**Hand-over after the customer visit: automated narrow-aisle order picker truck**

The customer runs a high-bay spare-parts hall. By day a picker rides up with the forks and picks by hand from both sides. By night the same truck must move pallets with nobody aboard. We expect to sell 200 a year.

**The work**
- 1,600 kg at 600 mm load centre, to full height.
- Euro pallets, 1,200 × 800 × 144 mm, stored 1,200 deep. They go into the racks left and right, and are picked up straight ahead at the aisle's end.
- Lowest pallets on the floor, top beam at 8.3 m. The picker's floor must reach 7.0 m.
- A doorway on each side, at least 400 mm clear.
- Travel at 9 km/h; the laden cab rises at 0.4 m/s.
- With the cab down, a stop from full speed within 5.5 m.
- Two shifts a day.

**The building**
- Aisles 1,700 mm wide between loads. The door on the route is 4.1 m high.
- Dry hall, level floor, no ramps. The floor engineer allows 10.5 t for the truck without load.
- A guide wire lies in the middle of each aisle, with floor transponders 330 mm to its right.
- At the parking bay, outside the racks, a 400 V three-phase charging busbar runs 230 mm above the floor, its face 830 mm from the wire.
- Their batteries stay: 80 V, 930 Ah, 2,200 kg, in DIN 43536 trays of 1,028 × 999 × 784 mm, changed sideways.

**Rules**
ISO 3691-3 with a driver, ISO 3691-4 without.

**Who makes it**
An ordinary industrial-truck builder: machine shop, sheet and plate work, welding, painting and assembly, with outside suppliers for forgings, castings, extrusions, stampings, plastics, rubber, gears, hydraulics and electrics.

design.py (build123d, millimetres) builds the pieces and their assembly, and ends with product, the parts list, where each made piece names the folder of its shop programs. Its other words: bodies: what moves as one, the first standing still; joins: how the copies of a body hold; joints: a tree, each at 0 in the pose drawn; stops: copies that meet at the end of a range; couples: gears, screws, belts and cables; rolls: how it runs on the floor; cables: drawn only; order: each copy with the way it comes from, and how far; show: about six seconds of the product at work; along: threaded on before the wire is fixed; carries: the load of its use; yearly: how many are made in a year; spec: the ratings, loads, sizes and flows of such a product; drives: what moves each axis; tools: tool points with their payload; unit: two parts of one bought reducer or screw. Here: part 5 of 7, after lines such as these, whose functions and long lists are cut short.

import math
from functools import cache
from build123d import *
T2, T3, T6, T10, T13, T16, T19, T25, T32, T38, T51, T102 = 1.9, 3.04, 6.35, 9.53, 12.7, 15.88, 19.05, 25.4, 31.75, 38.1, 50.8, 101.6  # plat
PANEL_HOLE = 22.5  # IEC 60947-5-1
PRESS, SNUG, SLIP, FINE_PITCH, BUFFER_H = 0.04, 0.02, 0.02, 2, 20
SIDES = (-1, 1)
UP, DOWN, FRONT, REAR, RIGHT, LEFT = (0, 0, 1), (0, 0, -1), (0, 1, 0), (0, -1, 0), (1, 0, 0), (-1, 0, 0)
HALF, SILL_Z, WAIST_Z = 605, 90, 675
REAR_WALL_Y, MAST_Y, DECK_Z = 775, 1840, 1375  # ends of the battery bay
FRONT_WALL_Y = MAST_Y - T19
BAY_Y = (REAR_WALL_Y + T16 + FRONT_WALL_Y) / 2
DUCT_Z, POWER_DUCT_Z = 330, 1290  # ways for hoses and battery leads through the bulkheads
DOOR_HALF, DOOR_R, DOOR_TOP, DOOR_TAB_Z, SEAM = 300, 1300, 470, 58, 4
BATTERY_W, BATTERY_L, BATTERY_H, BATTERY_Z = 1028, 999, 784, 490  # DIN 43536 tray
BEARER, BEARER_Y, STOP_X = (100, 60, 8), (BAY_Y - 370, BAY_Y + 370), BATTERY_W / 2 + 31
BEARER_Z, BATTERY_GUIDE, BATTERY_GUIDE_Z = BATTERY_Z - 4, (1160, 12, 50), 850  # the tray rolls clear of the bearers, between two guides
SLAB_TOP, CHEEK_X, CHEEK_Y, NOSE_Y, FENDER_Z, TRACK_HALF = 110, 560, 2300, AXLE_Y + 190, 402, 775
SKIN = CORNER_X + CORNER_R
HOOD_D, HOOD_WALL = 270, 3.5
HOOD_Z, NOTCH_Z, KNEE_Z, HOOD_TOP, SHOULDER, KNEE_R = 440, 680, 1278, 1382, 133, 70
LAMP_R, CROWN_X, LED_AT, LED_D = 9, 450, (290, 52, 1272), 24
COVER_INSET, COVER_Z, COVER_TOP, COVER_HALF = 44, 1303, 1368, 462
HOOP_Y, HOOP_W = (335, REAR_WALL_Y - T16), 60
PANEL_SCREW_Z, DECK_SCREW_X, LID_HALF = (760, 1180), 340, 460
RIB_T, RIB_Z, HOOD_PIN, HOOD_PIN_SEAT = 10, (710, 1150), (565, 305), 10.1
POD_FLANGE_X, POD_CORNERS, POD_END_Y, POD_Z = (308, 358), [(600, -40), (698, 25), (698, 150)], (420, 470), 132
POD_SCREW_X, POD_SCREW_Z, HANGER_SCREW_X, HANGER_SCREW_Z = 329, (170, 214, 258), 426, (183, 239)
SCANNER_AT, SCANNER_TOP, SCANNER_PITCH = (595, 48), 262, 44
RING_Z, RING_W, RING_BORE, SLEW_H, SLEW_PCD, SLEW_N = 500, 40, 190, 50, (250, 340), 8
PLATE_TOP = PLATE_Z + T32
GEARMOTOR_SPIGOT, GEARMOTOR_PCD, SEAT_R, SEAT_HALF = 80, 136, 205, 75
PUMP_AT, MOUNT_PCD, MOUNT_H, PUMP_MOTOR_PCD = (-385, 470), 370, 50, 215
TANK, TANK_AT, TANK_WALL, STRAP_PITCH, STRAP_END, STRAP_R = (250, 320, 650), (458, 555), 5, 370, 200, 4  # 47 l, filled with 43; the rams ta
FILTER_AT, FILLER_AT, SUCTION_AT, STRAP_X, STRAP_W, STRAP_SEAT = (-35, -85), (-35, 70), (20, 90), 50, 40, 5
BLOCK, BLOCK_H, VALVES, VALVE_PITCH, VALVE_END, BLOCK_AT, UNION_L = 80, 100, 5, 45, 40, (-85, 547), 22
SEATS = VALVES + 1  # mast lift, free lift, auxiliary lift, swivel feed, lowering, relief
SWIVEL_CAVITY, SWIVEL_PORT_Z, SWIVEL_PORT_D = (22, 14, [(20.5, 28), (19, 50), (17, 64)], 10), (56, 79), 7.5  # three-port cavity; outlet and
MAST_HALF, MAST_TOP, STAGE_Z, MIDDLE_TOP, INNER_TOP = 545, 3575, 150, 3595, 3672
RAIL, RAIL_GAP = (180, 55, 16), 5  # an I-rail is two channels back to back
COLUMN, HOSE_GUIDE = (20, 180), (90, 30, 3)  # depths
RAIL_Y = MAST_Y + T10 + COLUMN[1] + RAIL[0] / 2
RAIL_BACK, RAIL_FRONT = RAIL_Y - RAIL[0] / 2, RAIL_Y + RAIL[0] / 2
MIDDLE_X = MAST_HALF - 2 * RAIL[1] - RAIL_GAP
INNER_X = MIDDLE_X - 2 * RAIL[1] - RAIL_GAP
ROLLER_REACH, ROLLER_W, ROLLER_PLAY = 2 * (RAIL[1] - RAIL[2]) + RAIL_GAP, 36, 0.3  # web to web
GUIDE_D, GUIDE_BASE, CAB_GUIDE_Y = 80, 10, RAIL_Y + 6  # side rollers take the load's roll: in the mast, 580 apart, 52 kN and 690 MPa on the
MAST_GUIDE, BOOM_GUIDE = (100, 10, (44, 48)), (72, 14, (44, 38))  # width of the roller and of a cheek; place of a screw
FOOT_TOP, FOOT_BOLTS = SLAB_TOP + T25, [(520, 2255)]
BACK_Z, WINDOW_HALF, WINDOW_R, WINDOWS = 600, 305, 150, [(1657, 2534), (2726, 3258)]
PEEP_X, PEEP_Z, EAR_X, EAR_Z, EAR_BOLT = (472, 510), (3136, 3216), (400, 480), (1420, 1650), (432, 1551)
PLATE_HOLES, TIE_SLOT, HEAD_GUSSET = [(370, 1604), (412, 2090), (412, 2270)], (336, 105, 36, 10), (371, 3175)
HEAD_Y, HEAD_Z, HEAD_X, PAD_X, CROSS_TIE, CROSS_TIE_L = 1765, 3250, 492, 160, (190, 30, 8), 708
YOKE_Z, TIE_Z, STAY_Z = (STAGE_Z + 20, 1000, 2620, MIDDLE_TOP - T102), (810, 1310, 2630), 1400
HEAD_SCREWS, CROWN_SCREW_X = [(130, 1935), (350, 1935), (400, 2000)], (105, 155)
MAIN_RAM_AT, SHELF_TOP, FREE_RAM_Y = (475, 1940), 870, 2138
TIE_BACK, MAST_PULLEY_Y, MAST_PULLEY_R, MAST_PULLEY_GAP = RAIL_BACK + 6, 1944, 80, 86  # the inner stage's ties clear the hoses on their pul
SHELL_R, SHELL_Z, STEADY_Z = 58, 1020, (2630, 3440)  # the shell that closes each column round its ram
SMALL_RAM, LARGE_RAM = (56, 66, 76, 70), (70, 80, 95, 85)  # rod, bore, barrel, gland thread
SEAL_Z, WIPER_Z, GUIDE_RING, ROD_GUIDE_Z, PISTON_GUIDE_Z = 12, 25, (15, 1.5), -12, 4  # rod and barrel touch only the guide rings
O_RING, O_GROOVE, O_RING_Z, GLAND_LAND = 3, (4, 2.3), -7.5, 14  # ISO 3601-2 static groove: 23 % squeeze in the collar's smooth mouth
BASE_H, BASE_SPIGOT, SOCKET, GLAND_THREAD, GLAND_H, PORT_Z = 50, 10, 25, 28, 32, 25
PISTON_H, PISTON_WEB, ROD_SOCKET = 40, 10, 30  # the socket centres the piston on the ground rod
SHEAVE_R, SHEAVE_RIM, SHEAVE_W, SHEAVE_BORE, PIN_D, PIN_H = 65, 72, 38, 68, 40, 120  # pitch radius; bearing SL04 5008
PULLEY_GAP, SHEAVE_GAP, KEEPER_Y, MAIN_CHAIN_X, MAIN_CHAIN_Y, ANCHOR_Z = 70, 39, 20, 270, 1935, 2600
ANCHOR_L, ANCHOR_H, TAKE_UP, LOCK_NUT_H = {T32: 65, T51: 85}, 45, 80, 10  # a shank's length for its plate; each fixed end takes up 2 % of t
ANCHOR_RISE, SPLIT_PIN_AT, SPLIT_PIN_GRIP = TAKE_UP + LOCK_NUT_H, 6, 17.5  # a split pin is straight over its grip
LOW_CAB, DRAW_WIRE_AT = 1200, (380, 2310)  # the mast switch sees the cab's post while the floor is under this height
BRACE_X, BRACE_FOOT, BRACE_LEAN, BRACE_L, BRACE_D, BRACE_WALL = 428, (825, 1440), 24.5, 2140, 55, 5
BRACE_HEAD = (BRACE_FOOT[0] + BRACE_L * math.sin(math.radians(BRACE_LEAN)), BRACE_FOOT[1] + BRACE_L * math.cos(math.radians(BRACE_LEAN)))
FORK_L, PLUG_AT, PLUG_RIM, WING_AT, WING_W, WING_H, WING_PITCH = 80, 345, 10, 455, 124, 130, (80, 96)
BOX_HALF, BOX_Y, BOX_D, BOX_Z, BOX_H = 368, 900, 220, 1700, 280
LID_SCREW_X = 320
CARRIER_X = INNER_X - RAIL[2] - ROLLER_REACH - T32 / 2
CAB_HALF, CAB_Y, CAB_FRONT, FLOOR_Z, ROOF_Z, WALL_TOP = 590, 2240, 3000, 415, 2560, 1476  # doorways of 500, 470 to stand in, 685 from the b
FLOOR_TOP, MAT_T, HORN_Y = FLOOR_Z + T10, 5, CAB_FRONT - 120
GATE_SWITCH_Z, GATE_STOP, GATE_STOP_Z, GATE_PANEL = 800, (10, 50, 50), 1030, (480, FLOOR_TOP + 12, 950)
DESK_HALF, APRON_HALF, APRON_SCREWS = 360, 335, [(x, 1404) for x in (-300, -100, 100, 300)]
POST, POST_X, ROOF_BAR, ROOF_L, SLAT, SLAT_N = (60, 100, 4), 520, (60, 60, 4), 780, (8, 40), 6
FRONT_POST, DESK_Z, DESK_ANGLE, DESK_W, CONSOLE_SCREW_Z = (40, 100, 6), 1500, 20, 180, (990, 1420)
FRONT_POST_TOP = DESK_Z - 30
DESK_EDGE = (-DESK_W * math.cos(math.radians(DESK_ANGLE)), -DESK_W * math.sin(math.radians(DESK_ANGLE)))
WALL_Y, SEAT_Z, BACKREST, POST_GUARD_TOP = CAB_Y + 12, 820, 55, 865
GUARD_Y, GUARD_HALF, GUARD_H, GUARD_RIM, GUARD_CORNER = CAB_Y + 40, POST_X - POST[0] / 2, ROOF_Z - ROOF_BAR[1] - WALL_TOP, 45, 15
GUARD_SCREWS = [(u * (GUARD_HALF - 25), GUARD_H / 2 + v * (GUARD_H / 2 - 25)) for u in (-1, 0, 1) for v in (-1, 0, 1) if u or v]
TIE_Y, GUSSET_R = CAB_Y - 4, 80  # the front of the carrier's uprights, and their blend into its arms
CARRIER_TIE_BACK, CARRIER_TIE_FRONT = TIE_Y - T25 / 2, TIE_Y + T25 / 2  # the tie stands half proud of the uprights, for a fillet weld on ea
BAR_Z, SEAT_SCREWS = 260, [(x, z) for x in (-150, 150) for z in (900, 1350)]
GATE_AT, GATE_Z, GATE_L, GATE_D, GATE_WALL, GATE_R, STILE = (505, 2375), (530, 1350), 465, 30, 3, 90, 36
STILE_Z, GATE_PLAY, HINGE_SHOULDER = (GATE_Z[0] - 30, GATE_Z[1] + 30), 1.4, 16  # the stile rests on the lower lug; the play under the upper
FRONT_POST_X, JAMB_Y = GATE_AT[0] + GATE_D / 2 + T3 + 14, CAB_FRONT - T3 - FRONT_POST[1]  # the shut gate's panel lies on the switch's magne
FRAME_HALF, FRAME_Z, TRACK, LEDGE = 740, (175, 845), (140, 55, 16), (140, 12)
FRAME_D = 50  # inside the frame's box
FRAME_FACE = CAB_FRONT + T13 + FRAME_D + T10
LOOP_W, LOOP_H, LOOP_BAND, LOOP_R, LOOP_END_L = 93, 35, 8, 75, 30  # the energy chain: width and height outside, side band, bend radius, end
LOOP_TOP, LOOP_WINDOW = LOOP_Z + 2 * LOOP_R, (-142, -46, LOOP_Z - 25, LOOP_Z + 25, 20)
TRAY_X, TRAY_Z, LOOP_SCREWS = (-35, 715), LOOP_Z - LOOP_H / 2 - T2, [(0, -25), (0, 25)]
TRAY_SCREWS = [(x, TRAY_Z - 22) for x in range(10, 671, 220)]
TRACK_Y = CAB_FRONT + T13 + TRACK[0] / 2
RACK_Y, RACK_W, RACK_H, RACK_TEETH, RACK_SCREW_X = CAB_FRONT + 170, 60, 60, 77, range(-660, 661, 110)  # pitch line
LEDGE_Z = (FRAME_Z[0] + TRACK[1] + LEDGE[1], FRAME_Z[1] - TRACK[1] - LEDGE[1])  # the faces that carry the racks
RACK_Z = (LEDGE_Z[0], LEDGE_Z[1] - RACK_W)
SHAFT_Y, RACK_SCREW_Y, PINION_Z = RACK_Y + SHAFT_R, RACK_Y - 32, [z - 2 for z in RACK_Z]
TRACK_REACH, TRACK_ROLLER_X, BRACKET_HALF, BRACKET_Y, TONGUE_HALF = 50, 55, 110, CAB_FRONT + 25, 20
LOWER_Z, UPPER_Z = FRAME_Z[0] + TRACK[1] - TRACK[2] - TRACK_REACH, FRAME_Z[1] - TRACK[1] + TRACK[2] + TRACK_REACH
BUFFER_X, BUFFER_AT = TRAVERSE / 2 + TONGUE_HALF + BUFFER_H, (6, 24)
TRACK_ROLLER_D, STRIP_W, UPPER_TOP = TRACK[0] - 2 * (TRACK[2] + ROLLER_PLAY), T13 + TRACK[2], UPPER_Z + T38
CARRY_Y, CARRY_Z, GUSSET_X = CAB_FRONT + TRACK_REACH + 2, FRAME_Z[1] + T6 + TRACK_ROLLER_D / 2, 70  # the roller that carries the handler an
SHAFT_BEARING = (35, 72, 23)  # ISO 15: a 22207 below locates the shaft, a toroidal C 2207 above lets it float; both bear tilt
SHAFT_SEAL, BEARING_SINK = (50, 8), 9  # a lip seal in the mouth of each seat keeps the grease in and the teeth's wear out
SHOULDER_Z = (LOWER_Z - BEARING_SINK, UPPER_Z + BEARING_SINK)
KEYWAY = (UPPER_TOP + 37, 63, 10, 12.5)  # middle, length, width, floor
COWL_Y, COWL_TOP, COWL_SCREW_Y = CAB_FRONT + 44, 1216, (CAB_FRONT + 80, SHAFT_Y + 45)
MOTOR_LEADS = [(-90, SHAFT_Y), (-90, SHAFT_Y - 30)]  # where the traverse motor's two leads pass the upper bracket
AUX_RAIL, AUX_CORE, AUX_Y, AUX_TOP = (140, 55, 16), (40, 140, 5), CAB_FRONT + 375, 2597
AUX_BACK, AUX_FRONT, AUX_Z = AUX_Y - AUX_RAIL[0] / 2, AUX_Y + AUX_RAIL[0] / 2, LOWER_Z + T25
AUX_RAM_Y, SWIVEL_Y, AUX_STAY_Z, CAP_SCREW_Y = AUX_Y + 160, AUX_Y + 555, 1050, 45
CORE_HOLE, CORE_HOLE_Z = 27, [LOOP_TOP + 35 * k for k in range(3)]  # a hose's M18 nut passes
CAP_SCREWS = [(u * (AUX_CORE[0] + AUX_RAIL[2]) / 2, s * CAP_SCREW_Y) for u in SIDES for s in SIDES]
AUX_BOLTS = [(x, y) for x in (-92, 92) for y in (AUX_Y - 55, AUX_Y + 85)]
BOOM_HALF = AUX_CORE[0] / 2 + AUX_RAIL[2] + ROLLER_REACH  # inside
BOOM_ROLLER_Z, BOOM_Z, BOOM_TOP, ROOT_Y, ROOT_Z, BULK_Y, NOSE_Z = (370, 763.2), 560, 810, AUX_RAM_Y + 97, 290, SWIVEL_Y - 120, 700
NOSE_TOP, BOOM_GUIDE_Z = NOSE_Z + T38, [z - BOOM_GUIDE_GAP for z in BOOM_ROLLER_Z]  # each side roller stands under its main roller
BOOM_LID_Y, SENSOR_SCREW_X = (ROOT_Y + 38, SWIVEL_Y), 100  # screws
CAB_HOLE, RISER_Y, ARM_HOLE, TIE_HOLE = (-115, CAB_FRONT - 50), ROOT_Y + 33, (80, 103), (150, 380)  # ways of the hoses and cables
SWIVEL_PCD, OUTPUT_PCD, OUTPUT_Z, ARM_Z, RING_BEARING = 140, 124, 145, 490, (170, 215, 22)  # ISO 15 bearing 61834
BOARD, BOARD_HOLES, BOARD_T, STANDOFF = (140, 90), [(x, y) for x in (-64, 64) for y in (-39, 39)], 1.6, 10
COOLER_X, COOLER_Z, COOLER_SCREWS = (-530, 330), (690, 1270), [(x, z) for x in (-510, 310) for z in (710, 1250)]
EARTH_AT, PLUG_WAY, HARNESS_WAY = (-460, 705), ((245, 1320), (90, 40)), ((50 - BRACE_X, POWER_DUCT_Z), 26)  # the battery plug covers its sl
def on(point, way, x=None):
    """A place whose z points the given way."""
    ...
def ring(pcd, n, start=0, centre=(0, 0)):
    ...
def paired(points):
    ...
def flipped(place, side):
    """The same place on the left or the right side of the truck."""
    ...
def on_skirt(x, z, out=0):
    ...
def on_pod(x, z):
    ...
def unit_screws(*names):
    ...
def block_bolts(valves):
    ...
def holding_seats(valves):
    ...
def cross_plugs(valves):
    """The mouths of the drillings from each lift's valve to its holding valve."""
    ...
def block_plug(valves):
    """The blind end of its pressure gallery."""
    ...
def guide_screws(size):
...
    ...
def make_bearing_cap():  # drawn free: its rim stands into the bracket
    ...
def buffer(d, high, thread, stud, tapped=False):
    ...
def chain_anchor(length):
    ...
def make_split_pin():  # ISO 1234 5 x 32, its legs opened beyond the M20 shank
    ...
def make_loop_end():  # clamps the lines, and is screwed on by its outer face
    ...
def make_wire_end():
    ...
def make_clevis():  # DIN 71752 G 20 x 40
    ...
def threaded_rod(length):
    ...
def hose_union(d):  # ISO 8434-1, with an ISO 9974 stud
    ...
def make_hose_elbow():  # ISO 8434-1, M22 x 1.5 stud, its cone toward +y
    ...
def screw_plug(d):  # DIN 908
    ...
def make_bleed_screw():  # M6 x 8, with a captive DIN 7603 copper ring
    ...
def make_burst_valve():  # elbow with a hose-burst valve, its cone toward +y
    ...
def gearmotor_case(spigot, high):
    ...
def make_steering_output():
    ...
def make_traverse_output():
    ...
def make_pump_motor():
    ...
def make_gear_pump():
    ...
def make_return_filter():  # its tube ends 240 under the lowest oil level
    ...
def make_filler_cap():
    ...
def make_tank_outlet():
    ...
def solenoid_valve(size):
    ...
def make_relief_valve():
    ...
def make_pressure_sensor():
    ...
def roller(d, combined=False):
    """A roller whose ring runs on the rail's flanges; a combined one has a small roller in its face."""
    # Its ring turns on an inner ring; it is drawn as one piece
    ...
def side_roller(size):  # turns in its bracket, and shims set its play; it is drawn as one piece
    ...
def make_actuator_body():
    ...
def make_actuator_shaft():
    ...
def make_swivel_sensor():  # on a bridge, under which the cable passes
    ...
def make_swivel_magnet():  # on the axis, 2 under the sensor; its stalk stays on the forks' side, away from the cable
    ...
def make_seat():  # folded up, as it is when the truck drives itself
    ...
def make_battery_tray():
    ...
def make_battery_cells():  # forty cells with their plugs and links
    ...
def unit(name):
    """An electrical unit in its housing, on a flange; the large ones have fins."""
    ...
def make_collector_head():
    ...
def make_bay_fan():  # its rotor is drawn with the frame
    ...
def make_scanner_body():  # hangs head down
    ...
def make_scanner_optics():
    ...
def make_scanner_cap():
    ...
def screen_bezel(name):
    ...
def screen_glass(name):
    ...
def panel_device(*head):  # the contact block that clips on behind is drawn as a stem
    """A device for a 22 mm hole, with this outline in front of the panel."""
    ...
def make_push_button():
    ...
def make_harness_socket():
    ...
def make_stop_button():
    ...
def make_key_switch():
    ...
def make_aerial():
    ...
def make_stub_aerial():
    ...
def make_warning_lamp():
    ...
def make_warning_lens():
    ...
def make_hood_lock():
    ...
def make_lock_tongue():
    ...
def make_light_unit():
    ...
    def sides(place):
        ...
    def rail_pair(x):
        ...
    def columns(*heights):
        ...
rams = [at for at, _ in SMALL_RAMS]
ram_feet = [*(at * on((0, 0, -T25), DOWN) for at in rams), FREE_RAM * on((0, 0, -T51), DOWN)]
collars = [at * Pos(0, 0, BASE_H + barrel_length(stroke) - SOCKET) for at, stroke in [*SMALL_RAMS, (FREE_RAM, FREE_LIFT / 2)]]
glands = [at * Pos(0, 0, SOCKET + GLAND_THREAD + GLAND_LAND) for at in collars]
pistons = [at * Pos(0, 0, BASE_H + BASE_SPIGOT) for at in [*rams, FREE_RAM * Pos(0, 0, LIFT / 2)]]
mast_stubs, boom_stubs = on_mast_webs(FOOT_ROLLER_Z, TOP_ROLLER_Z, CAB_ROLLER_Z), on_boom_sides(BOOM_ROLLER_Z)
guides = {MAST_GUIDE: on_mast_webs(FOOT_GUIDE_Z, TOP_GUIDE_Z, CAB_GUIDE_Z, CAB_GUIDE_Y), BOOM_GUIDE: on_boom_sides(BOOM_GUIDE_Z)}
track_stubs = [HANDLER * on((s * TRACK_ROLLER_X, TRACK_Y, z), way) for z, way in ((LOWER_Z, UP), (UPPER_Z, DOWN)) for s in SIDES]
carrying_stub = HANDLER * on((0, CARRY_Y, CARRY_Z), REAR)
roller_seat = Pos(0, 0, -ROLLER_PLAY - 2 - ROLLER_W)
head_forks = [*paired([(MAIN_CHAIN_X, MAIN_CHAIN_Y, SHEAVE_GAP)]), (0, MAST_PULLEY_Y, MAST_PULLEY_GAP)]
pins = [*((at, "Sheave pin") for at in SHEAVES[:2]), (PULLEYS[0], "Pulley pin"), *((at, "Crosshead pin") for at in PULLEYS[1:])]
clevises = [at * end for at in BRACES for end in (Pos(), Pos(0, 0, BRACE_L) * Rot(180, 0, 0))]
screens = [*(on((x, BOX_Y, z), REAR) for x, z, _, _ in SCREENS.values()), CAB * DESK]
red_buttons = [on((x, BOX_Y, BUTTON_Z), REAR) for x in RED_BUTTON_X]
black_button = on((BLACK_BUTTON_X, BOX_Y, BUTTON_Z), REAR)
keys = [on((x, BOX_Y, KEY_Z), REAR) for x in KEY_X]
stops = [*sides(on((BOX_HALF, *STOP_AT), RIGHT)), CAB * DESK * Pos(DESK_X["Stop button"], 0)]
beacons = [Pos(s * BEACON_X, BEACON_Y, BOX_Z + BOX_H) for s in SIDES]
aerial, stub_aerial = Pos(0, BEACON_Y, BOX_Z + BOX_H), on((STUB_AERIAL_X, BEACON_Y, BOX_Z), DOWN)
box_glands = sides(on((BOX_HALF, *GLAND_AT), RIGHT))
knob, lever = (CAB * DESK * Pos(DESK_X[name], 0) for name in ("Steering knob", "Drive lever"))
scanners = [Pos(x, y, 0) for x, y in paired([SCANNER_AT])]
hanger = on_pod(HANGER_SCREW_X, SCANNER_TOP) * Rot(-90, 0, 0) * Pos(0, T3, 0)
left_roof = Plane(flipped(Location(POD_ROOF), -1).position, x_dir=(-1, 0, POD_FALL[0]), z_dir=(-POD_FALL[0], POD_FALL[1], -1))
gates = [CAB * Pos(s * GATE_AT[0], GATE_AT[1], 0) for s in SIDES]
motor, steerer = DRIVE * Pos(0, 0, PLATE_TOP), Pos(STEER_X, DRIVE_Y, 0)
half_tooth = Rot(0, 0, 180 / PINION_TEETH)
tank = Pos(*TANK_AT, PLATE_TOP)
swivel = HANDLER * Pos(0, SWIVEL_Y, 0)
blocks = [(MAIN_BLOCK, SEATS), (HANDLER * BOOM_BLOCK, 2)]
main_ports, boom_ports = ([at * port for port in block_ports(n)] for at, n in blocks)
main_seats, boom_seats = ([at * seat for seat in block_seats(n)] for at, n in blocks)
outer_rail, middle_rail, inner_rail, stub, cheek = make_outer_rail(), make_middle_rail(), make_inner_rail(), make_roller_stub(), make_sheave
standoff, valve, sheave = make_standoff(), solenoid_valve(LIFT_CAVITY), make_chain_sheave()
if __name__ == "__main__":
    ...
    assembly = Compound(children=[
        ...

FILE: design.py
        steerer * Pos(0, 0, PLATE_TOP) * gearmotor_case(GEARMOTOR_SPIGOT, 340),  # Steering motor-1
        steerer * Pos(0, 0, PLATE_TOP) * half_tooth * make_steering_output(),  # Steering output-1
        steerer * Pos(0, 0, RING_Z - 2) * half_tooth * make_pinion(),  # Pinion-1
        steerer * Pos(0, 0, RING_Z - 6) * make_end_washer(),  # End washer-1
        steerer * on((0, 0, RING_Z - 6), DOWN) * cap_screw(12, 25),  # Pinion screw-1
        *[at * Pos(x, y, 14) * cap_screw(10, 30) for at in (steerer * Pos(0, 0, PLATE_TOP), HANDLER * Pos(0, SHAFT_Y, UPPER_TOP)) for x, y in ring(GEARMOTOR_PCD, 4, 45)],  # Gearmotor screw

        *[PUMP * Pos(x, y, -MOUNT_H) * buffer(50, MOUNT_H, 10, 28, True) for x, y in ring(MOUNT_PCD, 4, 45)],  # Rubber mount
        PUMP * make_pump_bracket(),  # Pump bracket-1
        *[PUMP * Pos(x, y, T10) * cap_screw(10, 20) for x, y in ring(MOUNT_PCD, 4, 45)],  # Mount screw
        PUMP * Pos(0, 0, T10) * make_pump_motor(),  # Pump motor-1
        *[PUMP * on((x, y, 0), DOWN) * cap_screw(12, 25) for x, y in ring(PUMP_MOTOR_PCD, 4, 45)],  # Pump motor screw
        PUMP * Pos(0, 0, T10 - 8) * make_gear_pump(),  # Gear pump-1
        *[PUMP * on((s * 68, 0, T10 - 22), DOWN) * cap_screw(10, 30) for s in SIDES],  # Pump screw
        tank * make_oil_tank(),  # Oil tank-1
        tank * Pos(STRAP_X, 0) * make_tank_strap(),  # Tank strap-1
        *[tank * Pos(STRAP_X, s * STRAP_PITCH / 2, T2) * cap_screw(8, 16) for s in SIDES],  # Strap screw
        tank * Pos(*FILTER_AT, TANK[2]) * make_return_filter(),  # Return filter-1
        tank * Pos(*FILLER_AT, TANK[2]) * make_filler_cap(),  # Filler cap-1
        SUCTION * make_tank_outlet(),  # Tank outlet-1
        MAIN_BLOCK * make_main_valve_block(),  # Main valve block-1
        HANDLER * BOOM_BLOCK * make_boom_valve_block(),  # Boom valve block-1
        *[at * Pos(x, y, BLOCK_H) * cap_screw(10, 110) for at, n in blocks for x, y in block_bolts(n)],  # Block screw
        *[at * valve for at in main_seats[:VALVES]],  # Solenoid valve
        *[MAIN_BLOCK * at * valve for at in holding_seats(SEATS)],  # Holding valve
        *[at * solenoid_valve(SWIVEL_CAVITY) for at in boom_seats],  # Swivel valve
        main_seats[-1] * make_relief_valve(),  # Relief valve-1
        *[at * hose_union(22) for at in main_ports[:2]],  # Lift union
        *[at * hose_union(18) for at in main_ports[2:4] + boom_ports],  # Hose union
        *[at * make_hose_elbow() for at in main_ports[4:]],  # Hose elbow
        MAIN_BLOCK * block_plug(SEATS) * make_pressure_sensor(),  # Pressure sensor-1
        *[at * screw_plug(18) for at in (HANDLER * BOOM_BLOCK * block_plug(2), *(MAIN_BLOCK * at for at in cross_plugs(SEATS)))],  # Screw plug
        UNIT_AT["Ram tee"][0] * unit("Ram tee"),  # Ram tee-1
        UNIT_AT["Reducing valve"][0] * unit("Reducing valve"),  # Reducing valve-1

        Pos(0, COOLER_Y, COOLER_Z[0]) * make_cooling_plate(),  # Cooling plate-1
        *[on((x, COOLER_Y, z), REAR) * cap_screw(8, 25) for x, z in COOLER_SCREWS],  # Cooling plate screw
        *[at * unit("Inverter") for at in UNIT_AT["Inverter"]],  # Inverter
        UNIT_AT["Battery plug"][0] * unit("Battery plug"),  # Battery plug-1
        UNIT_AT["Main fuse"][0] * unit("Main fuse"),  # Main fuse-1
        UNIT_AT["Main contactor"][0] * unit("Main contactor"),  # Main contactor-1
        UNIT_AT["Fuse box"][0] * unit("Fuse box"),  # Fuse box-1
        UNIT_AT["Junction box"][0] * unit("Junction box"),  # Junction box-1
        UNIT_AT["Traverse contactor"][0] * unit("Traverse contactor"),  # Traverse contactor-1
        UNIT_AT["Brake timer"][0] * unit("Brake timer"),  # Brake timer-1
        on((EARTH_AT[0], COOLER_Y, EARTH_AT[1]), REAR) * make_earth_tag(),  # Earth tag-1
        on((EARTH_AT[0], COOLER_Y - 1, EARTH_AT[1]), REAR) * cap_screw(6, 10),  # Earth screw-1
        ANTISTATIC * make_earth_tag(),  # Earth tag-2
        ANTISTATIC * Pos(0, 0, 1) * cap_screw(6, 10),  # Earth screw-2
        UNIT_AT["Converter"][0] * unit("Converter"),  # Converter-1
        UNIT_AT["Charger"][0] * unit("Charger"),  # Charger-1
        UNIT_AT["Horn"][0] * unit("Horn"),  # Horn-1
        *[at * unit("Wire antenna") for at in UNIT_AT["Wire antenna"]],  # Wire antenna
        UNIT_AT["RFID reader"][0] * unit("RFID reader"),  # RFID reader-1
        UNIT_AT["Current collector"][0] * unit("Current collector"),  # Current collector-1
        UNIT_AT["Current collector"][0] * make_collector_head(),  # Collector head-1
        *[at * unit("Front scanner") for at in UNIT_AT["Front scanner"]],  # Front scanner
        *[at * unit("Height sensor") for at in UNIT_AT["Height sensor"]],  # Height sensor
        UNIT_AT["Height encoder"][0] * unit("Height encoder"),  # Height encoder-1
        CAB * on((*DRAW_WIRE_AT, FLOOR_Z), DOWN) * make_wire_end(),  # Wire end-1
        UNIT_AT["Mast switch"][0] * unit("Mast switch"),  # Mast switch-1
        UNIT_AT["Vehicle computer"][0] * unit("Vehicle computer"),  # Vehicle computer-1
        UNIT_AT["Safety controller"][0] * unit("Safety controller"),  # Safety controller-1
        *[at * unit("Safety module") for at in UNIT_AT["Safety module"]],  # Safety module
        *[at * unit("Chain switch") for at in UNIT_AT["Chain switch"]],  # Chain switch
        *[at * unit("Boom chain switch") for at in UNIT_AT["Boom chain switch"]],  # Boom chain switch
        UNIT_AT["Foot switch"][0] * unit("Foot switch"),  # Foot switch-1
        UNIT_AT["Radio"][0] * unit("Radio"),  # Radio-1
        *[at * unit("Gate switch") for at in UNIT_AT["Gate switch"]],  # Gate switch
        UNIT_AT["Boom module"][0] * unit("Boom module"),  # Boom module-1
        UNIT_AT["Pallet sensor"][0] * unit("Pallet sensor"),  # Pallet sensor-1
        *[at * cap_screw(6, 12) for at in unit_screws(*UNIT_AT)],  # Unit screw
        *[at * Pos(x, y) * standoff for at in BOARDS for x, y in BOARD_HOLES],  # Standoff
        *[at * Pos(0, 0, STANDOFF) * make_interface_board() for at in BOARDS],  # Interface board
        *[at * Pos(x, y, STANDOFF + BOARD_T) * cap_screw(3, 6) for at in BOARDS for x, y in BOARD_HOLES],  # Board screw
        Pos(0, BAY_Y, BATTERY_Z) * make_battery_tray(),  # Battery tray-1
        Pos(0, BAY_Y, BATTERY_Z) * make_battery_cells(),  # Battery cells-1
        *[Pos(s * STOP_X, BAY_Y, BEARER_Z) * Rot(0, 0, 90 - s * 90) * make_battery_lock() for s in SIDES],  # Battery lock
        *[Pos(s * STOP_X, y, BEARER_Z + T6) * cap_screw(8, 16) for s in SIDES for y in BEARER_Y],  # Lock screw

        Pos(0, 0, HOOD_Z) * make_hood(),  # Hood-1
        *[Pos(0, 0, z) * make_hood_rib() for z in RIB_Z],  # Hood rib
        Pos(-LED_AT[0], *LED_AT[1:]) * make_left_lamp_insert(),  # Left lamp insert-1
        Pos(*LED_AT) * make_right_lamp_insert(),  # Right lamp insert-1
        Pos(-LED_AT[0], *LED_AT[1:]) * make_left_lamp_lens(),  # Left lamp lens-1
        Pos(*LED_AT) * make_right_lamp_lens(),  # Right lamp lens-1
        *[on((s * LED_AT[0], *LED_AT[1:]), REAR) * make_light_unit() for s in SIDES],  # Light unit
        LOCK * make_hood_lock(),  # Hood lock-1
        LOCK * make_lock_tongue(),  # Lock tongue-1
        LOCK * Pos(0, 0, -HOOD_WALL - 6.5) * tube(29, 22, 6),  # Lock nut-1
        Pos(0, 0, COVER_Z) * make_top_cover(),  # Top cover-1
        Pos(-SKIN, HOOD_D + SEAM, NOTCH_Z) * make_left_bay_panel(),  # Left bay panel-1
        Pos(SKIN, HOOD_D + SEAM, NOTCH_Z) * make_right_bay_panel(),  # Right bay panel-1
        *[at * make_bay_fan() for at in FANS],  # Bay fan
        *[at * on((x, y, -T2), DOWN) * button_screw(4, 10) for at in FANS for x, y in FAN_SCREWS],  # Fan screw
        Pos(-SKIN, MAST_Y - 1, NOTCH_Z) * Rot(0, 0, 180) * make_battery_panel(),  # Battery panel-1
        Pos(SKIN, REAR_WALL_Y + 1, NOTCH_Z) * make_battery_panel(),  # Battery panel-2
        Pos(0, REAR_WALL_Y, DECK_Z) * make_battery_lid(),  # Battery lid-1
        Pos(0, BAY_Y, DECK_Z + T2) * make_battery_hatch(),  # Battery hatch-1
        *[on((s * SKIN, y + T16 / 2, z), (s, 0, 0)) * button_screw(6, 12) for s in SIDES for y in (*HOOP_Y, REAR_WALL_Y, MAST_Y - T16) for z in PANEL_SCREW_Z],  # Panel screw
        *[Pos(s * DECK_SCREW_X, y + T16 / 2, COVER_TOP) * tube(15, 6.4, 1.6) for y in HOOP_Y for s in SIDES],  # Cover washer
        Pos(-BRACE_X, BRACE_FOOT[0] + 110, DECK_Z) * grommet(PANEL_HOLE, T2),  # Lid grommet-1
        on((HARNESS_WAY[0][0], REAR_WALL_Y, POWER_DUCT_Z), FRONT) * grommet(HARNESS_WAY[1], T16),  # Harness grommet-1
        *[at * Rot(180, 0, 0) * grommet(14, T10 + 0.2) for at in sides(SCANNER_WAY)],  # Skirt grommet
        *[HANDLER * Pos(x, y, UPPER_Z) * grommet(18, T38) for x, y in MOTOR_LEADS],  # Bracket grommet
        TURRET * Pos(*ARM_HOLE, OUTPUT_Z - T25) * grommet(18, T25),  # Plate grommet-1
        *[CAB * on((x, CARRIER_TIE_BACK, z), FRONT) * grommet(18, T25) for x, z in paired([TIE_HOLE])],  # Tie grommet
        *[HANDLER * on((0, y, z), way) * grommet(CORE_HOLE, AUX_CORE[2]) for y, way in ((AUX_BACK, FRONT), (AUX_FRONT, REAR)) for z in CORE_HOLE_Z],  # Mast grommet
        *[Pos(s * DECK_SCREW_X, y + T16 / 2, COVER_TOP + 1.6 if y in HOOP_Y else DECK_Z + T2) * button_screw(6, 12) for y in (*HOOP_Y, REAR_WALL_Y, MAST_Y - T16) for s in SIDES],  # Deck screw

        scanners[0] * Pos(0, 0, POD_Z) * make_left_scanner_housing(),  # Left scanner housing-1
        scanners[1] * Pos(0, 0, POD_Z) * make_right_scanner_housing(),  # Right scanner housing-1
        *[at * make_scanner_roof() for at in (Location(left_roof) * Pos(0, 0, -T3), Location(POD_ROOF))],  # Scanner roof
        Pos(-hanger.position.X, hanger.position.Y, SCANNER_TOP) * Rot(0, 0, -hanger.orientation.Z) * make_left_scanner_hanger(),  # Left scanner hanger-1
        hanger * make_right_scanner_hanger(),  # Right scanner hanger-1
        *[at * Pos(0, 0, SCANNER_TOP) * make_scanner_body() for at in scanners],  # Scanner body
        *[at * Pos(0, 0, POD_Z) * make_scanner_optics() for at in scanners],  # Scanner optics
        *[at * Pos(0, 0, POD_Z) * make_scanner_cap() for at in scanners],  # Scanner cap
        *[at * Pos(0, s * SCANNER_PITCH / 2, SCANNER_TOP + T3) * button_screw(6, 12) for at in scanners for s in SIDES],  # Scanner screw
        *[flipped(on_pod(HANGER_SCREW_X, z), s) * button_screw(8, 16) for s in SIDES for z in HANGER_SCREW_Z],  # Hanger screw
        *[flipped(on_pod(HANGER_SCREW_X, z), s) * Pos(0, 0, -2 * T3 - 6.8) * nut(8, 13, 6.8) for s in SIDES for z in HANGER_SCREW_Z],  # Hanger nut
        *[on_skirt(s * POD_SCREW_X, z, T3) * button_screw(8, 12) for s in SIDES for z in POD_SCREW_Z],  # Housing screw
        *[on((s * (HALF + T3), y, z), (s, 0, 0)) * button_screw(8, 12) for s in SIDES for y, z in POD_SIDE_SCREWS],  # Housing screw

        *[Pos(s * MAST_HALF, RAIL_Y, FOOT_TOP) * Rot(0, 0, s * 90) * outer_rail for s in SIDES],  # Outer rail
        *[Pos(s * FOOT_BOLTS[0][0], RAIL_Y, SLAB_TOP + T25 / 2) * Rot(0, 90 - s * 90, 0) * make_mast_foot() for s in SIDES],  # Mast foot
        *[Pos(s * (MAST_HALF - COLUMN[0] / 2), MAST_Y + T10, FOOT_TOP) * make_column_plate() for s in SIDES],  # Column plate
        *[at * make_column_shell() for at in columns((SHELL_Z + MAST_TOP) / 2)],  # Column shell
        *[at * make_ram_steady() for at in columns(*STEADY_Z)],  # Ram steady
        Pos(0, MAST_Y, BACK_Z) * make_window_plate(),  # Window plate-1
        *[Pos(x, MAST_Y + T10, z) * make_mast_boss() for x, z in paired([EAR_BOLT])],  # Mast boss
        on((CROSS_TIE_L / 2, MAST_Y - CROSS_TIE[1], TIE_Z[-1]), LEFT, UP) * make_cross_tie(),  # Cross tie-1
        Pos(0, HEAD_Y, HEAD_Z) * make_head_plate(),  # Head plate-1
        *[Pos(0, MAST_Y, z) * make_head_web() for z in (HEAD_Z + 15, MIDDLE_TOP - 30 - T10)],  # Head web
        *[Pos(s * HEAD_GUSSET[0], MAST_Y, HEAD_Z) * make_head_gusset() for s in SIDES],  # Head gusset
        *[Pos(s * PAD_X, MAST_Y - 35, MIDDLE_TOP - 30) * buffer(50, 30, 10, 28) for s in SIDES],  # Stage buffer
        *[Pos(s * BRACE_X, *BRACE_HEAD) * make_upper_brace_lug() for s in SIDES],  # Upper brace lug
        Pos(0, MAST_Y + T10, SHELF_TOP) * make_hose_guide(),  # Hose guide-1
        *[at * make_ram_shelf() for at in columns(SHELF_TOP - T25 / 2)],  # Ram shelf
        *[at * make_anchor_lug() for at in FIXED_ENDS[:2]],  # Anchor lug
        *[Pos(x, y, FOOT_TOP) * cap_screw(20, 50) for x, y in paired(FOOT_BOLTS)],  # Mast screw
        *[on((x, FRONT_WALL_Y, z), REAR) * cap_screw(20, 50) for x, z in paired([EAR_BOLT])],  # Mast screw
        *[at * middle_rail for at in rail_pair(MIDDLE_X)],  # Middle rail
        *[Pos(0, RAIL_BACK, z) * make_stage_yoke() for z in YOKE_Z],  # Stage yoke
        Pos(0, MAIN_CHAIN_Y, MIDDLE_TOP) * make_middle_head(),  # Middle head-1
        *[Pos(x, y, MIDDLE_TOP + T38) * cap_screw(16, 65) for x, y in paired([*HEAD_SCREWS, MAIN_RAM_AT])],  # Head screw
        *[at * inner_rail for at in rail_pair(INNER_X)],  # Inner rail
        Pos(0, FREE_RAM_Y, STAGE_Z) * make_ram_bed(),  # Ram bed-1
        *[Pos(0, TIE_BACK, z) * make_inner_tie() for z in TIE_Z],  # Inner tie
        Pos(0, FREE_RAM_Y, STAY_Z) * make_ram_stay(),  # Ram stay-1
        Pos(0, TIE_BACK, INNER_TOP) * make_top_tie(),  # Top tie-1
        Pos(0, RAIL_BACK, INNER_TOP) * make_inner_head(),  # Inner head-1
        *[Pos(s * x, TIE_BACK + T25 / 2, INNER_TOP + T19) * cap_screw(12, 40) for s in SIDES for x in CROWN_SCREW_X],  # Crown screw
        *[at * stub for at in mast_stubs + boom_stubs],  # Roller stub
        *[at * Pos(0, 0, ROLLER_REACH) * roller_seat * roller(RAIL[0] - 2 * (RAIL[2] + ROLLER_PLAY)) for at in mast_stubs],  # Mast roller
        *[at * side_roller(MAST_GUIDE) for at in guides[MAST_GUIDE]],  # Side roller
        *[at * side_roller(BOOM_GUIDE) for at in guides[BOOM_GUIDE]],  # Boom side roller
        *[at * Pos(x, y, GUIDE_BASE) * cap_screw(8, 25) for size, places in guides.items() for at in places for x, y in guide_screws(size)],  # Side roller screw

        *[at * make_ram_base() for at in rams],  # Ram base
        *[at * Pos(0, 0, BASE_H) * make_main_barrel() for at in rams[:2]],  # Main barrel

        rams[2] * Pos(0, 0, BASE_H) * make_auxiliary_barrel(),  # Auxiliary barrel-1
        *[at * make_ram_collar() for at in collars[:3]],  # Ram collar
        *[at * Pos(0, 0, O_RING_Z) * gland_ring(SMALL_RAM) for at in glands[:3]],  # Ram ring
        *[at * make_ram_gland() for at in glands[:3]],  # Ram gland
        *[at * Pos(0, 0, SEAL_Z) * lip_seal(SMALL_RAM[0], SMALL_RAM[0] + 10, 8) for at in glands[:3]],  # Ram seal
        *[at * Pos(0, 0, WIPER_Z) * wiper(SMALL_RAM[0]) for at in glands[:3]],  # Ram wiper
        *[at * make_ram_piston() for at in pistons[:3]],  # Ram piston
        *[at * Pos(0, 0, PISTON_GUIDE_Z) * piston_guide(SMALL_RAM) for at in pistons[:3]],  # Ram piston guide
        *[at * Pos(0, 0, ROD_GUIDE_Z) * rod_guide(SMALL_RAM) for at in glands[:3]],  # Ram rod guide
        *[at * Pos(0, 0, PISTON_H) * make_main_rod() for at in pistons[:2]],  # Main rod
        pistons[2] * Pos(0, 0, PISTON_H) * make_auxiliary_rod(),  # Auxiliary rod-1
        FREE_RAM * make_free_lift_base(),  # Free lift base-1
        FREE_RAM * Pos(0, 0, BASE_H) * make_free_lift_barrel(),  # Free lift barrel-1
        collars[3] * make_free_lift_collar(),  # Free lift collar-1
        glands[3] * Pos(0, 0, O_RING_Z) * gland_ring(LARGE_RAM),  # Free lift ring-1
        glands[3] * make_free_lift_gland(),  # Free lift gland-1
        glands[3] * Pos(0, 0, SEAL_Z) * lip_seal(LARGE_RAM[0], LARGE_RAM[0] + 10, 8),  # Free lift seal-1
        glands[3] * Pos(0, 0, WIPER_Z) * wiper(LARGE_RAM[0]),  # Free lift wiper-1
        *[at * bleed_seat(size) * make_bleed_screw() for at, size in zip(glands, [SMALL_RAM] * len(rams) + [LARGE_RAM])],  # Bleed screw
        pistons[3] * make_free_lift_piston(),  # Free lift piston-1
        pistons[3] * Pos(0, 0, PISTON_GUIDE_Z) * piston_guide(LARGE_RAM),  # Free lift piston guide-1
        glands[3] * Pos(0, 0, ROD_GUIDE_Z) * rod_guide(LARGE_RAM),  # Free lift rod guide-1
        pistons[3] * Pos(0, 0, PISTON_H) * make_free_lift_rod(),  # Free lift rod-1
        *[at * on((0, 0, PISTON_H - PISTON_WEB), DOWN) * cap_screw(16, 40) for at in pistons],  # Piston screw
        *[at * make_end_washer() for at in ram_feet],  # End washer
        *[at * Pos(0, 0, 4) * cap_screw(12, 30) for at in ram_feet[:3]],  # Ram screw
        ram_feet[3] * Pos(0, 0, 4) * cap_screw(12, 55),  # Free lift screw-1
        *[at * make_burst_valve() for at in RAM_PORTS],  # Burst valve
        *[at * make_crosshead() for at in CROSSHEADS],  # Crosshead
        *[at * Pos(0, 0, 25) * cap_screw(16, 50) for at in CROSSHEADS],  # Crosshead screw
        *[Pos(x + s * (gap + T10) / 2, y, YOKE_Z[-1]) * Rot(180, 0, 0) * cheek for x, y, gap in head_forks for s in SIDES],  # Sheave cheek
        *[at * Pos(s * (PULLEY_GAP + T10) / 2, 0) * cheek for at in CROSSHEADS for s in SIDES],  # Sheave cheek
        *[at * Pos(0, KEEPER_Y) * make_chain_keeper() for at in CROSSHEADS],  # Chain keeper
        *[at * make_sheave_pin() for at in SHEAVES[:2]],  # Sheave pin
        PULLEYS[0] * make_pulley_pin(),  # Pulley pin-1
        *[at * make_crosshead_pin() for at in PULLEYS[1:]],  # Crosshead pin
        *[at * on((0, 0, s * PIN_GRIP[name] / 2), (0, 0, s)) * circlip(PIN_D) for at, name in pins for s in SIDES],  # Circlip
        *[at * sheave for at in SHEAVES],  # Chain sheave
        *[at * race(PIN_D, 54, -SHEAVE_W / 2, SHEAVE_W / 2) for at in SHEAVES],  # Sheave inner ring
        *[at * race(54.04, SHEAVE_BORE, 0.5 - SHEAVE_W / 2, SHEAVE_W / 2 - 0.5) for at in SHEAVES],  # Sheave outer ring
        PULLEYS[0] * make_mast_pulley(),  # Mast pulley-1
        *[at * make_hose_pulley() for at in PULLEYS[1:]],  # Hose pulley
        *[at * Pos(0, 0, ANCHOR_RISE) * chain_anchor(ANCHOR_RISE + ANCHOR_L[T32]) for at in FIXED_ENDS],  # Adjusting anchor
        *[at * nut(high=LOCK_NUT_H) for at in FIXED_ENDS],  # Anchor lock nut
        *[at * chain_anchor(ANCHOR_L[T51]) for at in LIFTING_ENDS[:2]],  # Main chain anchor
        *[at * chain_anchor(ANCHOR_L[T32]) for at in LIFTING_ENDS[2:4]],  # Chain anchor
        *[at * chain_anchor(ANCHOR_L[T51]) for at in LIFTING_ENDS[4:]],  # Boom chain anchor
        *[at * on((0, 0, -grip), DOWN) * make_stiff_nut() for at, grip in ANCHORS],  # Anchor nut
        *[at * on((s * SPLIT_PIN_GRIP / 2, 0, SPLIT_PIN_AT - ANCHOR_L[grip]), (s, 0, 0)) * make_split_pin() for (at, grip), s in zip(ANCHORS, SIDES * 6)],  # Split pin

        *[at * Pos(0, 0, PLUG_AT + PLUG_RIM) * make_brace_tube() for at in BRACES],  # Brace tube
        *[at * end * make_brace_plug() for at in BRACES for end in (Pos(0, 0, PLUG_AT), on((0, 0, BRACE_L - FORK_L), DOWN))],  # Brace plug
        *[at * Pos(0, 0, PLUG_AT + 35) * threaded_rod(330) for at in BRACES],  # Brace rod
        *[at * Pos(0, 0, BRACE_L - FORK_L + 35) * threaded_rod(70) for at in BRACES],  # Brace stud
        *[at * Pos(0, 0, z) * nut() for at in BRACES for z in (FORK_L, PLUG_AT - 18)],  # Brace nut
        *[at * make_clevis() for at in clevises],  # Clevis
        *[at * on((20, 0, 0), RIGHT) * cap_screw(20, 70) for at in clevises],  # Clevis bolt
        *[at * on((-20, 0, 0), LEFT) * make_stiff_nut() for at in clevises],  # Clevis nut
        Pos(0, BOX_Y, BOX_Z) * make_module_shell(),  # Module shell-1
        *[Pos(s * (BOX_HALF - T3 / 2), BOX_Y, BOX_Z) * make_module_side() for s in SIDES],  # Module side
        *[at * on((0, -(BRACE_D + T6) / 2, WING_AT), REAR, (s, 0, 0)) * make_module_wing() for at, s in zip(BRACES, SIDES)],  # Module wing
        *[at * Pos(0, 0, WING_AT + s * WING_PITCH[1] / 2) * make_brace_saddle() for at in BRACES for s in SIDES],  # Brace saddle
        *[at * on((u * WING_PITCH[0] / 2, -BRACE_D / 2 - T6, WING_AT + s * WING_PITCH[1] / 2), REAR) * cap_screw(8, 20) for at in BRACES for s in SIDES for u in SIDES],  # Saddle screw
        Pos(0, BOX_BACK, BOX_Z) * make_module_lid(),  # Module lid-1
        *[on((s * LID_SCREW_X, BOX_BACK + T16 / 2, z), way) * button_screw(6, 12) for z, way in ((BOX_Z, DOWN), (BOX_Z + BOX_H, UP)) for s in SIDES],  # Module screw
        screens[0] * screen_bezel("Touch screen"),  # Touch screen-1
        screens[0] * screen_glass("Touch screen"),  # Touch glass-1
        *[at * screen_bezel("Status display") for at in screens[1:]],  # Status display
        *[at * screen_glass("Status display") for at in screens[1:]],  # Status glass
        *[at * on((s * 50, 0, -T3), DOWN) * cap_screw(6, 12) for at in screens for s in SIDES],  # Display screw
        *[at * make_push_button() for at in red_buttons],  # Red button
        black_button * make_push_button(),  # Black button-1
        *[at * make_key_switch() for at in keys],  # Key switch
        *[at * make_warning_lamp() for at in beacons],  # Warning lamp
        *[at * make_warning_lens() for at in beacons],  # Warning lens
        aerial * make_aerial(),  # Aerial-1
        stub_aerial * make_stub_aerial(),  # Stub aerial-1
        *[at * make_harness_socket() for at in box_glands],  # Harness socket
        *[at * make_stop_button() for at in stops],  # Stop button
        knob * panel_device((40, 0), (40, 14), (100, 18), (100, 34), (88, 40), (0, 40)),  # Steering knob-1
        lever * panel_device((50, 0), (44, 14), (16, 30), (16, 50), (34, 60), (38, 95), (26, 106), (0, 108)),  # Drive lever-1
        *[at * Pos(0, 0, -T3 - 6) * tube(29, 22, 6) for at in (*red_buttons, black_button, *keys, *beacons, aerial, *box_glands, *stops, knob, lever, stub_aerial)],  # Panel nut

        *[CAB * Pos(s * CARRIER_X, RAIL_Y, FLOOR_Z) * make_carrier_plate() for s in SIDES],  # Carrier plate
        CAB * Pos(0, TIE_Y, FLOOR_Z) * make_carrier_tie(),  # Carrier tie-1
        CAB * Pos(0, CAB_FRONT, FRAME_Z[0]) * make_carrier_pan(),  # Carrier pan-1
        CAB * Pos(0, FREE_RAM_Y, BAR_Z) * make_anchor_bar(),  # Anchor bar-1
        CAB * Pos(0, CAB_Y, FLOOR_Z) * make_cab_floor(),  # Cab floor-1
        CAB * Pos(0, CAB_Y, FLOOR_TOP) * make_floor_mat(),  # Floor mat-1
        *[CAB * Pos(s * POST_X, CAB_Y + POST[1] / 2, FLOOR_TOP) * make_cab_post() for s in SIDES],  # Cab post
        *[CAB * Pos(s * (POST_X + POST[0] / 2), CAB_Y + 20, FLOOR_TOP) * Rot(0, 0, 90 - s * 90) * make_post_guard() for s in SIDES],  # Post guard
        *[CAB * on((s * POST_X, CAB_Y, ROOF_Z - ROOF_BAR[1] / 2), FRONT) * make_roof_beam() for s in SIDES],  # Roof beam
        *[CAB * on((ROOF_BAR[0] / 2 - POST_X, CAB_Y + y, ROOF_Z - ROOF_BAR[1] / 2), RIGHT) * make_roof_bar() for y in (ROOF_BAR[0] / 2, ROOF_L - ROOF_BAR[0] / 2)],  # Roof bar
        *[CAB * Pos(2 * POST_X * (k + 1) / (SLAT_N + 1) - POST_X, CAB_Y + ROOF_BAR[0], ROOF_Z - ROOF_BAR[1] / 2) * make_roof_slat() for k in range(SLAT_N)],  # Roof slat
        CAB * Pos(0, WALL_Y, FLOOR_TOP) * make_back_wall(),  # Back wall-1
        *[CAB * on((s * POST_X, y, ROOF_Z - ROOF_BAR[1] / 2), way) * tube_plug(ROOF_BAR) for s in SIDES for y, way in ((CAB_Y, REAR), (CAB_Y + ROOF_L, FRONT))],  # Tube plug
        CAB * Pos(0, GUARD_Y, WALL_TOP) * make_guard_frame(),  # Guard frame-1
        CAB * Pos(0, GUARD_Y, WALL_TOP) * make_mast_guard(),  # Mast guard-1
        *[CAB * on((x, GUARD_Y + T10, WALL_TOP + z), FRONT) * make_guard_screw() for x, z in GUARD_SCREWS],  # Guard screw
        CAB * Pos(0, WALL_Y + T3, SEAT_Z) * make_seat(),  # Seat-1
        *[CAB * on((x, WALL_Y, z), REAR) * button_screw(8, 16) for x, z in SEAT_SCREWS],  # Seat screw
        *[CAB * Pos(s * FRONT_POST_X, CAB_FRONT - T3 - FRONT_POST[1] / 2, FLOOR_TOP) * make_front_post() for s in SIDES],  # Front post
        *[CAB * Pos(s * FRONT_POST_X, CAB_FRONT - T3 - FRONT_POST[1] / 2, FRONT_POST_TOP) * tube_plug(FRONT_POST) for s in SIDES],  # Post plug
        CAB * Pos(0, CAB_FRONT, DESK_Z) * make_console(),  # Console-1
        CAB * Pos(0, CAB_FRONT, DESK_Z) * make_desk_apron(),  # Desk apron-1
        *[CAB * on((x, CAB_FRONT + DESK_EDGE[0] - T2, z), REAR) * cap_screw(3, 5) for x, z in APRON_SCREWS],  # Apron screw
        *[CAB * Pos(s * (GATE_AT[0] + (GATE_D + GATE_STOP[0]) / 2), JAMB_Y, GATE_STOP_Z) * make_gate_stop() for s in SIDES],  # Gate stop
        *[CAB * on((s * FRONT_POST_X, CAB_FRONT, z), FRONT) * button_screw(6, 12) for s in SIDES for z in CONSOLE_SCREW_Z],  # Console screw
        *[at * Pos(0, 0, z) * make_gate_lug() for at in gates for z in (STILE_Z[0] - T10, STILE_Z[1] + GATE_PLAY)],  # Gate lug
        *[at * Pos(0, 0, STILE_Z[0]) * make_gate_stile() for at in gates],  # Gate stile
        *[at * Pos(0, STILE / 2, GATE_Z[0]) * make_gate_hoop() for at in gates],  # Gate hoop
        *[at * Pos(s * (GATE_D + T3) / 2, STILE / 2 + 3) * make_gate_panel() for at, s in zip(gates, SIDES)],  # Gate panel
        *[at * on((0, 0, z), way) * Pos(0, 0, HINGE_SHOULDER) * make_hinge_screw() for at in gates for z, way in zip(STILE_Z, (DOWN, UP))],  # Hinge screw
        CAB * Pos(0, CAB_FRONT, FRAME_Z[0]) * make_traverse_plate(),  # Traverse plate-1
        *[CAB * on((-FRAME_HALF, TRACK_Y, z), RIGHT, x) * make_traverse_rail() for z, x in ((FRAME_Z[0] + TRACK[1], REAR), (FRAME_Z[1] - TRACK[1], FRONT))],  # Traverse rail
        CAB * Pos(0, CAB_FRONT, FRAME_Z[1]) * make_track_strip(),  # Track strip-1
        *[CAB * Pos(0, CAB_FRONT + T13, z) * make_rack_ledge() for z in (LEDGE_Z[0], LEDGE_Z[1] + LEDGE[1])],  # Rack ledge
        *[CAB * Pos(s * (FRAME_HALF - 20), CAB_FRONT + T13, LEDGE_Z[0]) * make_frame_end() for s in SIDES],  # Frame end
        CAB * Pos(0, CAB_FRONT + T13 + FRAME_D, LEDGE_Z[0]) * make_frame_front(),  # Frame front-1
        CAB * Pos(0, FRAME_FACE + T2, TRAY_Z) * make_loop_tray(),  # Loop tray-1
        *[CAB * on((x, FRAME_FACE + T2, z), FRONT) * button_screw(6, 12) for x, z in TRAY_SCREWS],  # Tray screw
        HANDLER * Pos(0, SHAFT_Y, LOOP_TOP + LOOP_H / 2) * make_loop_driver(),  # Loop driver-1
        *[at * make_loop_end() for at in LOOP_ENDS],  # Loop end
        *[at * Pos(x, y, LOOP_H / 2 + t) * button_screw(6, 12) for at, t in zip(LOOP_ENDS, (T2, T6)) for x, y in LOOP_SCREWS],  # Loop screw
        *[CAB * Pos(s * (BUFFER_X + T13 / 2), CAB_FRONT, FRAME_Z[0]) * Rot(0, 180, 0) * make_buffer_ear() for s in SIDES],  # Buffer ear
        *[CAB * on((s * BUFFER_X, CAB_FRONT + BUFFER_AT[0], FRAME_Z[0] - BUFFER_AT[1]), (-s, 0, 0)) * buffer(30, BUFFER_H, 8, 18) for s in SIDES],  # Stop buffer
        *[on((s * CARRIER_X, FREE_RAM_Y, z), way) * buffer(30, BUFFER_H, 8, 18) for z, way in ((STAGE_Z + T51, UP), (INNER_TOP, DOWN)) for s in SIDES],  # Stop buffer
        *[CAB * Pos(0, RACK_Y, z) * make_rack() for z in RACK_Z],  # Rack
        *[CAB * on((x, RACK_SCREW_Y, z), way) * Pos(0, 0, RACK_W) * cap_screw(10, 70) for z, way in zip(LEDGE_Z, (UP, DOWN)) for x in RACK_SCREW_X],  # Rack screw

        *[HANDLER * Pos(s * AUX_CORE[0] / 2, AUX_Y, AUX_Z) * Rot(0, 0, -s * 90) * make_auxiliary_rail() for s in SIDES],  # Auxiliary rail
        HANDLER * Pos(0, AUX_Y, AUX_Z) * make_auxiliary_core(),  # Auxiliary core-1
        HANDLER * Pos(0, AUX_Y, LOWER_Z) * make_auxiliary_foot(),  # Auxiliary foot-1
        HANDLER * Pos(0, AUX_RAM_Y, AUX_STAY_Z) * make_auxiliary_stay(),  # Auxiliary stay-1
        HANDLER * Pos(0, AUX_Y, AUX_TOP) * make_auxiliary_cap(),  # Auxiliary cap-1
        *[HANDLER * Pos(x, AUX_Y + y, AUX_TOP + T10) * button_screw(8, 20) for x, y in CAP_SCREWS],  # Cap screw
        HANDLER * Pos(0, SHAFT_Y, LOWER_Z) * make_lower_bracket(),  # Lower bracket-1
        HANDLER * Pos(0, AUX_BACK - 10, LOWER_Z) * make_bracket_stop(),  # Bracket stop-1
        *[HANDLER * on((x, y, LOWER_Z - T38), DOWN) * cap_screw(16, 60) for x, y in AUX_BOLTS],  # Bracket screw
        HANDLER * Pos(0, SHAFT_Y, UPPER_Z) * make_upper_bracket(),  # Upper bracket-1
        *[HANDLER * Pos(s * GUSSET_X, AUX_BACK, UPPER_TOP) * make_bracket_gusset() for s in SIDES],  # Bracket gusset
        HANDLER * Pos(0, CARRY_Y, UPPER_TOP) * make_roller_lug(),  # Roller lug-1
        *[at * make_traverse_stub() for at in [*track_stubs, carrying_stub]],  # Traverse stub
        *[at * Pos(0, 0, TRACK_REACH) * roller_seat * roller(TRACK_ROLLER_D, combined=True) for at in track_stubs],  # Traverse roller
        carrying_stub * Pos(0, 0, TRACK_REACH) * roller_seat * roller(TRACK_ROLLER_D),  # Carrying roller-1
        SHAFT * Pos(0, 0, SHOULDER_Z[0]) * make_pinion_shaft(),  # Pinion shaft-1
        SHAFT * Pos(KEYWAY[3], 0, KEYWAY[0]) * parallel_key(*KEYWAY[1:3]),  # Motor key-1
        SHAFT * Pos(0, 0, SHOULDER_Z[0]) * race(SHAFT_BEARING[0], 53, -SHAFT_BEARING[2], 0),  # Shaft inner ring-1
        SHAFT * Pos(0, 0, SHOULDER_Z[0]) * race(53.04, SHAFT_BEARING[1], -SHAFT_BEARING[2], 0),  # Shaft outer ring-1
        SHAFT * Pos(0, 0, SHOULDER_Z[1]) * race(SHAFT_BEARING[0], 53, 0, SHAFT_BEARING[2]),  # Floating inner ring-1
        SHAFT * Pos(0, 0, SHOULDER_Z[1]) * race(53.04, SHAFT_BEARING[1], 0, SHAFT_BEARING[2]),  # Floating outer ring-1
        *[HANDLER * on((0, SHAFT_Y, z), way) * lip_seal(SHAFT_SEAL[0], SHAFT_BEARING[1] + 0.3, SHAFT_SEAL[1]) for z, way in ((LOWER_Z, DOWN), (UPPER_Z, UP))],  # Shaft seal
        HANDLER * on((0, SHAFT_Y, LOWER_Z - T38), DOWN) * make_bearing_cap(),  # Bearing cap-1
        HANDLER * Pos(0, SHAFT_Y, UPPER_TOP) * gearmotor_case(SHAFT_BEARING[1] - 10, 310),  # Traverse motor-1
        SHAFT * Pos(0, 0, UPPER_TOP) * make_traverse_output(),  # Traverse output-1
        HANDLER * Pos(0, COWL_Y + T2, UPPER_Z) * make_motor_cowl(),  # Motor cowl-1
        HANDLER * Pos(0, COWL_Y + T2, UPPER_Z) * make_cowl_end(),  # Cowl end-1
        *[HANDLER * on((s * (BRACKET_HALF + T2), y, UPPER_Z + T38 / 2), (s, 0, 0)) * button_screw(6, 12) for s in SIDES for y in COWL_SCREW_Y],  # Cowl screw

        *[HANDLER * Pos(s * (BOOM_HALF + T25 / 2), AUX_Y, BOOM_Z) * make_boom_side() for s in SIDES],  # Boom side
        HANDLER * Pos(0, ROOT_Y, ROOT_Z) * make_boom_root(),  # Boom root-1
        HANDLER * Pos(0, BULK_Y, BOOM_Z) * make_boom_bulkhead(),  # Boom bulkhead-1
        HANDLER * Pos(0, ROOT_Y, BOOM_Z) * make_boom_floor(),  # Boom floor-1
        HANDLER * Pos(0, AUX_RAM_Y, ROOT_Z + 10) * make_boom_anchor(),  # Boom anchor-1
        swivel * Pos(0, 0, NOSE_Z) * make_nose_plate(),  # Nose plate-1
        *[at * Pos(0, 0, ROLLER_REACH) * roller_seat * roller(AUX_RAIL[0] - 2 * (AUX_RAIL[2] + ROLLER_PLAY)) for at in boom_stubs],  # Boom roller
        HANDLER * Pos(0, ROOT_Y, BOOM_TOP) * make_boom_lid(),  # Boom lid-1
        *[HANDLER * Pos(s * (BOOM_HALF + T25 / 2), y, BOOM_TOP + T3) * button_screw(6, 12) for s in SIDES for y in BOOM_LID_Y],  # Boom lid screw
        swivel * Pos(0, 0, OUTPUT_Z) * make_actuator_body(),  # Actuator body-1
        TURRET * Pos(0, 0, OUTPUT_Z) * make_actuator_shaft(),  # Actuator shaft-1
        *[swivel * Pos(x, y, NOSE_TOP) * cap_screw(12, 55) for x, y in ring(SWIVEL_PCD, 12, 15)],  # Flange screw
        TURRET * Pos(0, 0, NOSE_TOP) * make_swivel_magnet(),  # Swivel magnet-1
        swivel * Pos(0, 0, NOSE_TOP) * make_swivel_sensor(),  # Swivel sensor-1
        *[swivel * Pos(s * SENSOR_SCREW_X, 0, NOSE_TOP + 4) * cap_screw(6, 12) for s in SIDES],  # Sensor screw
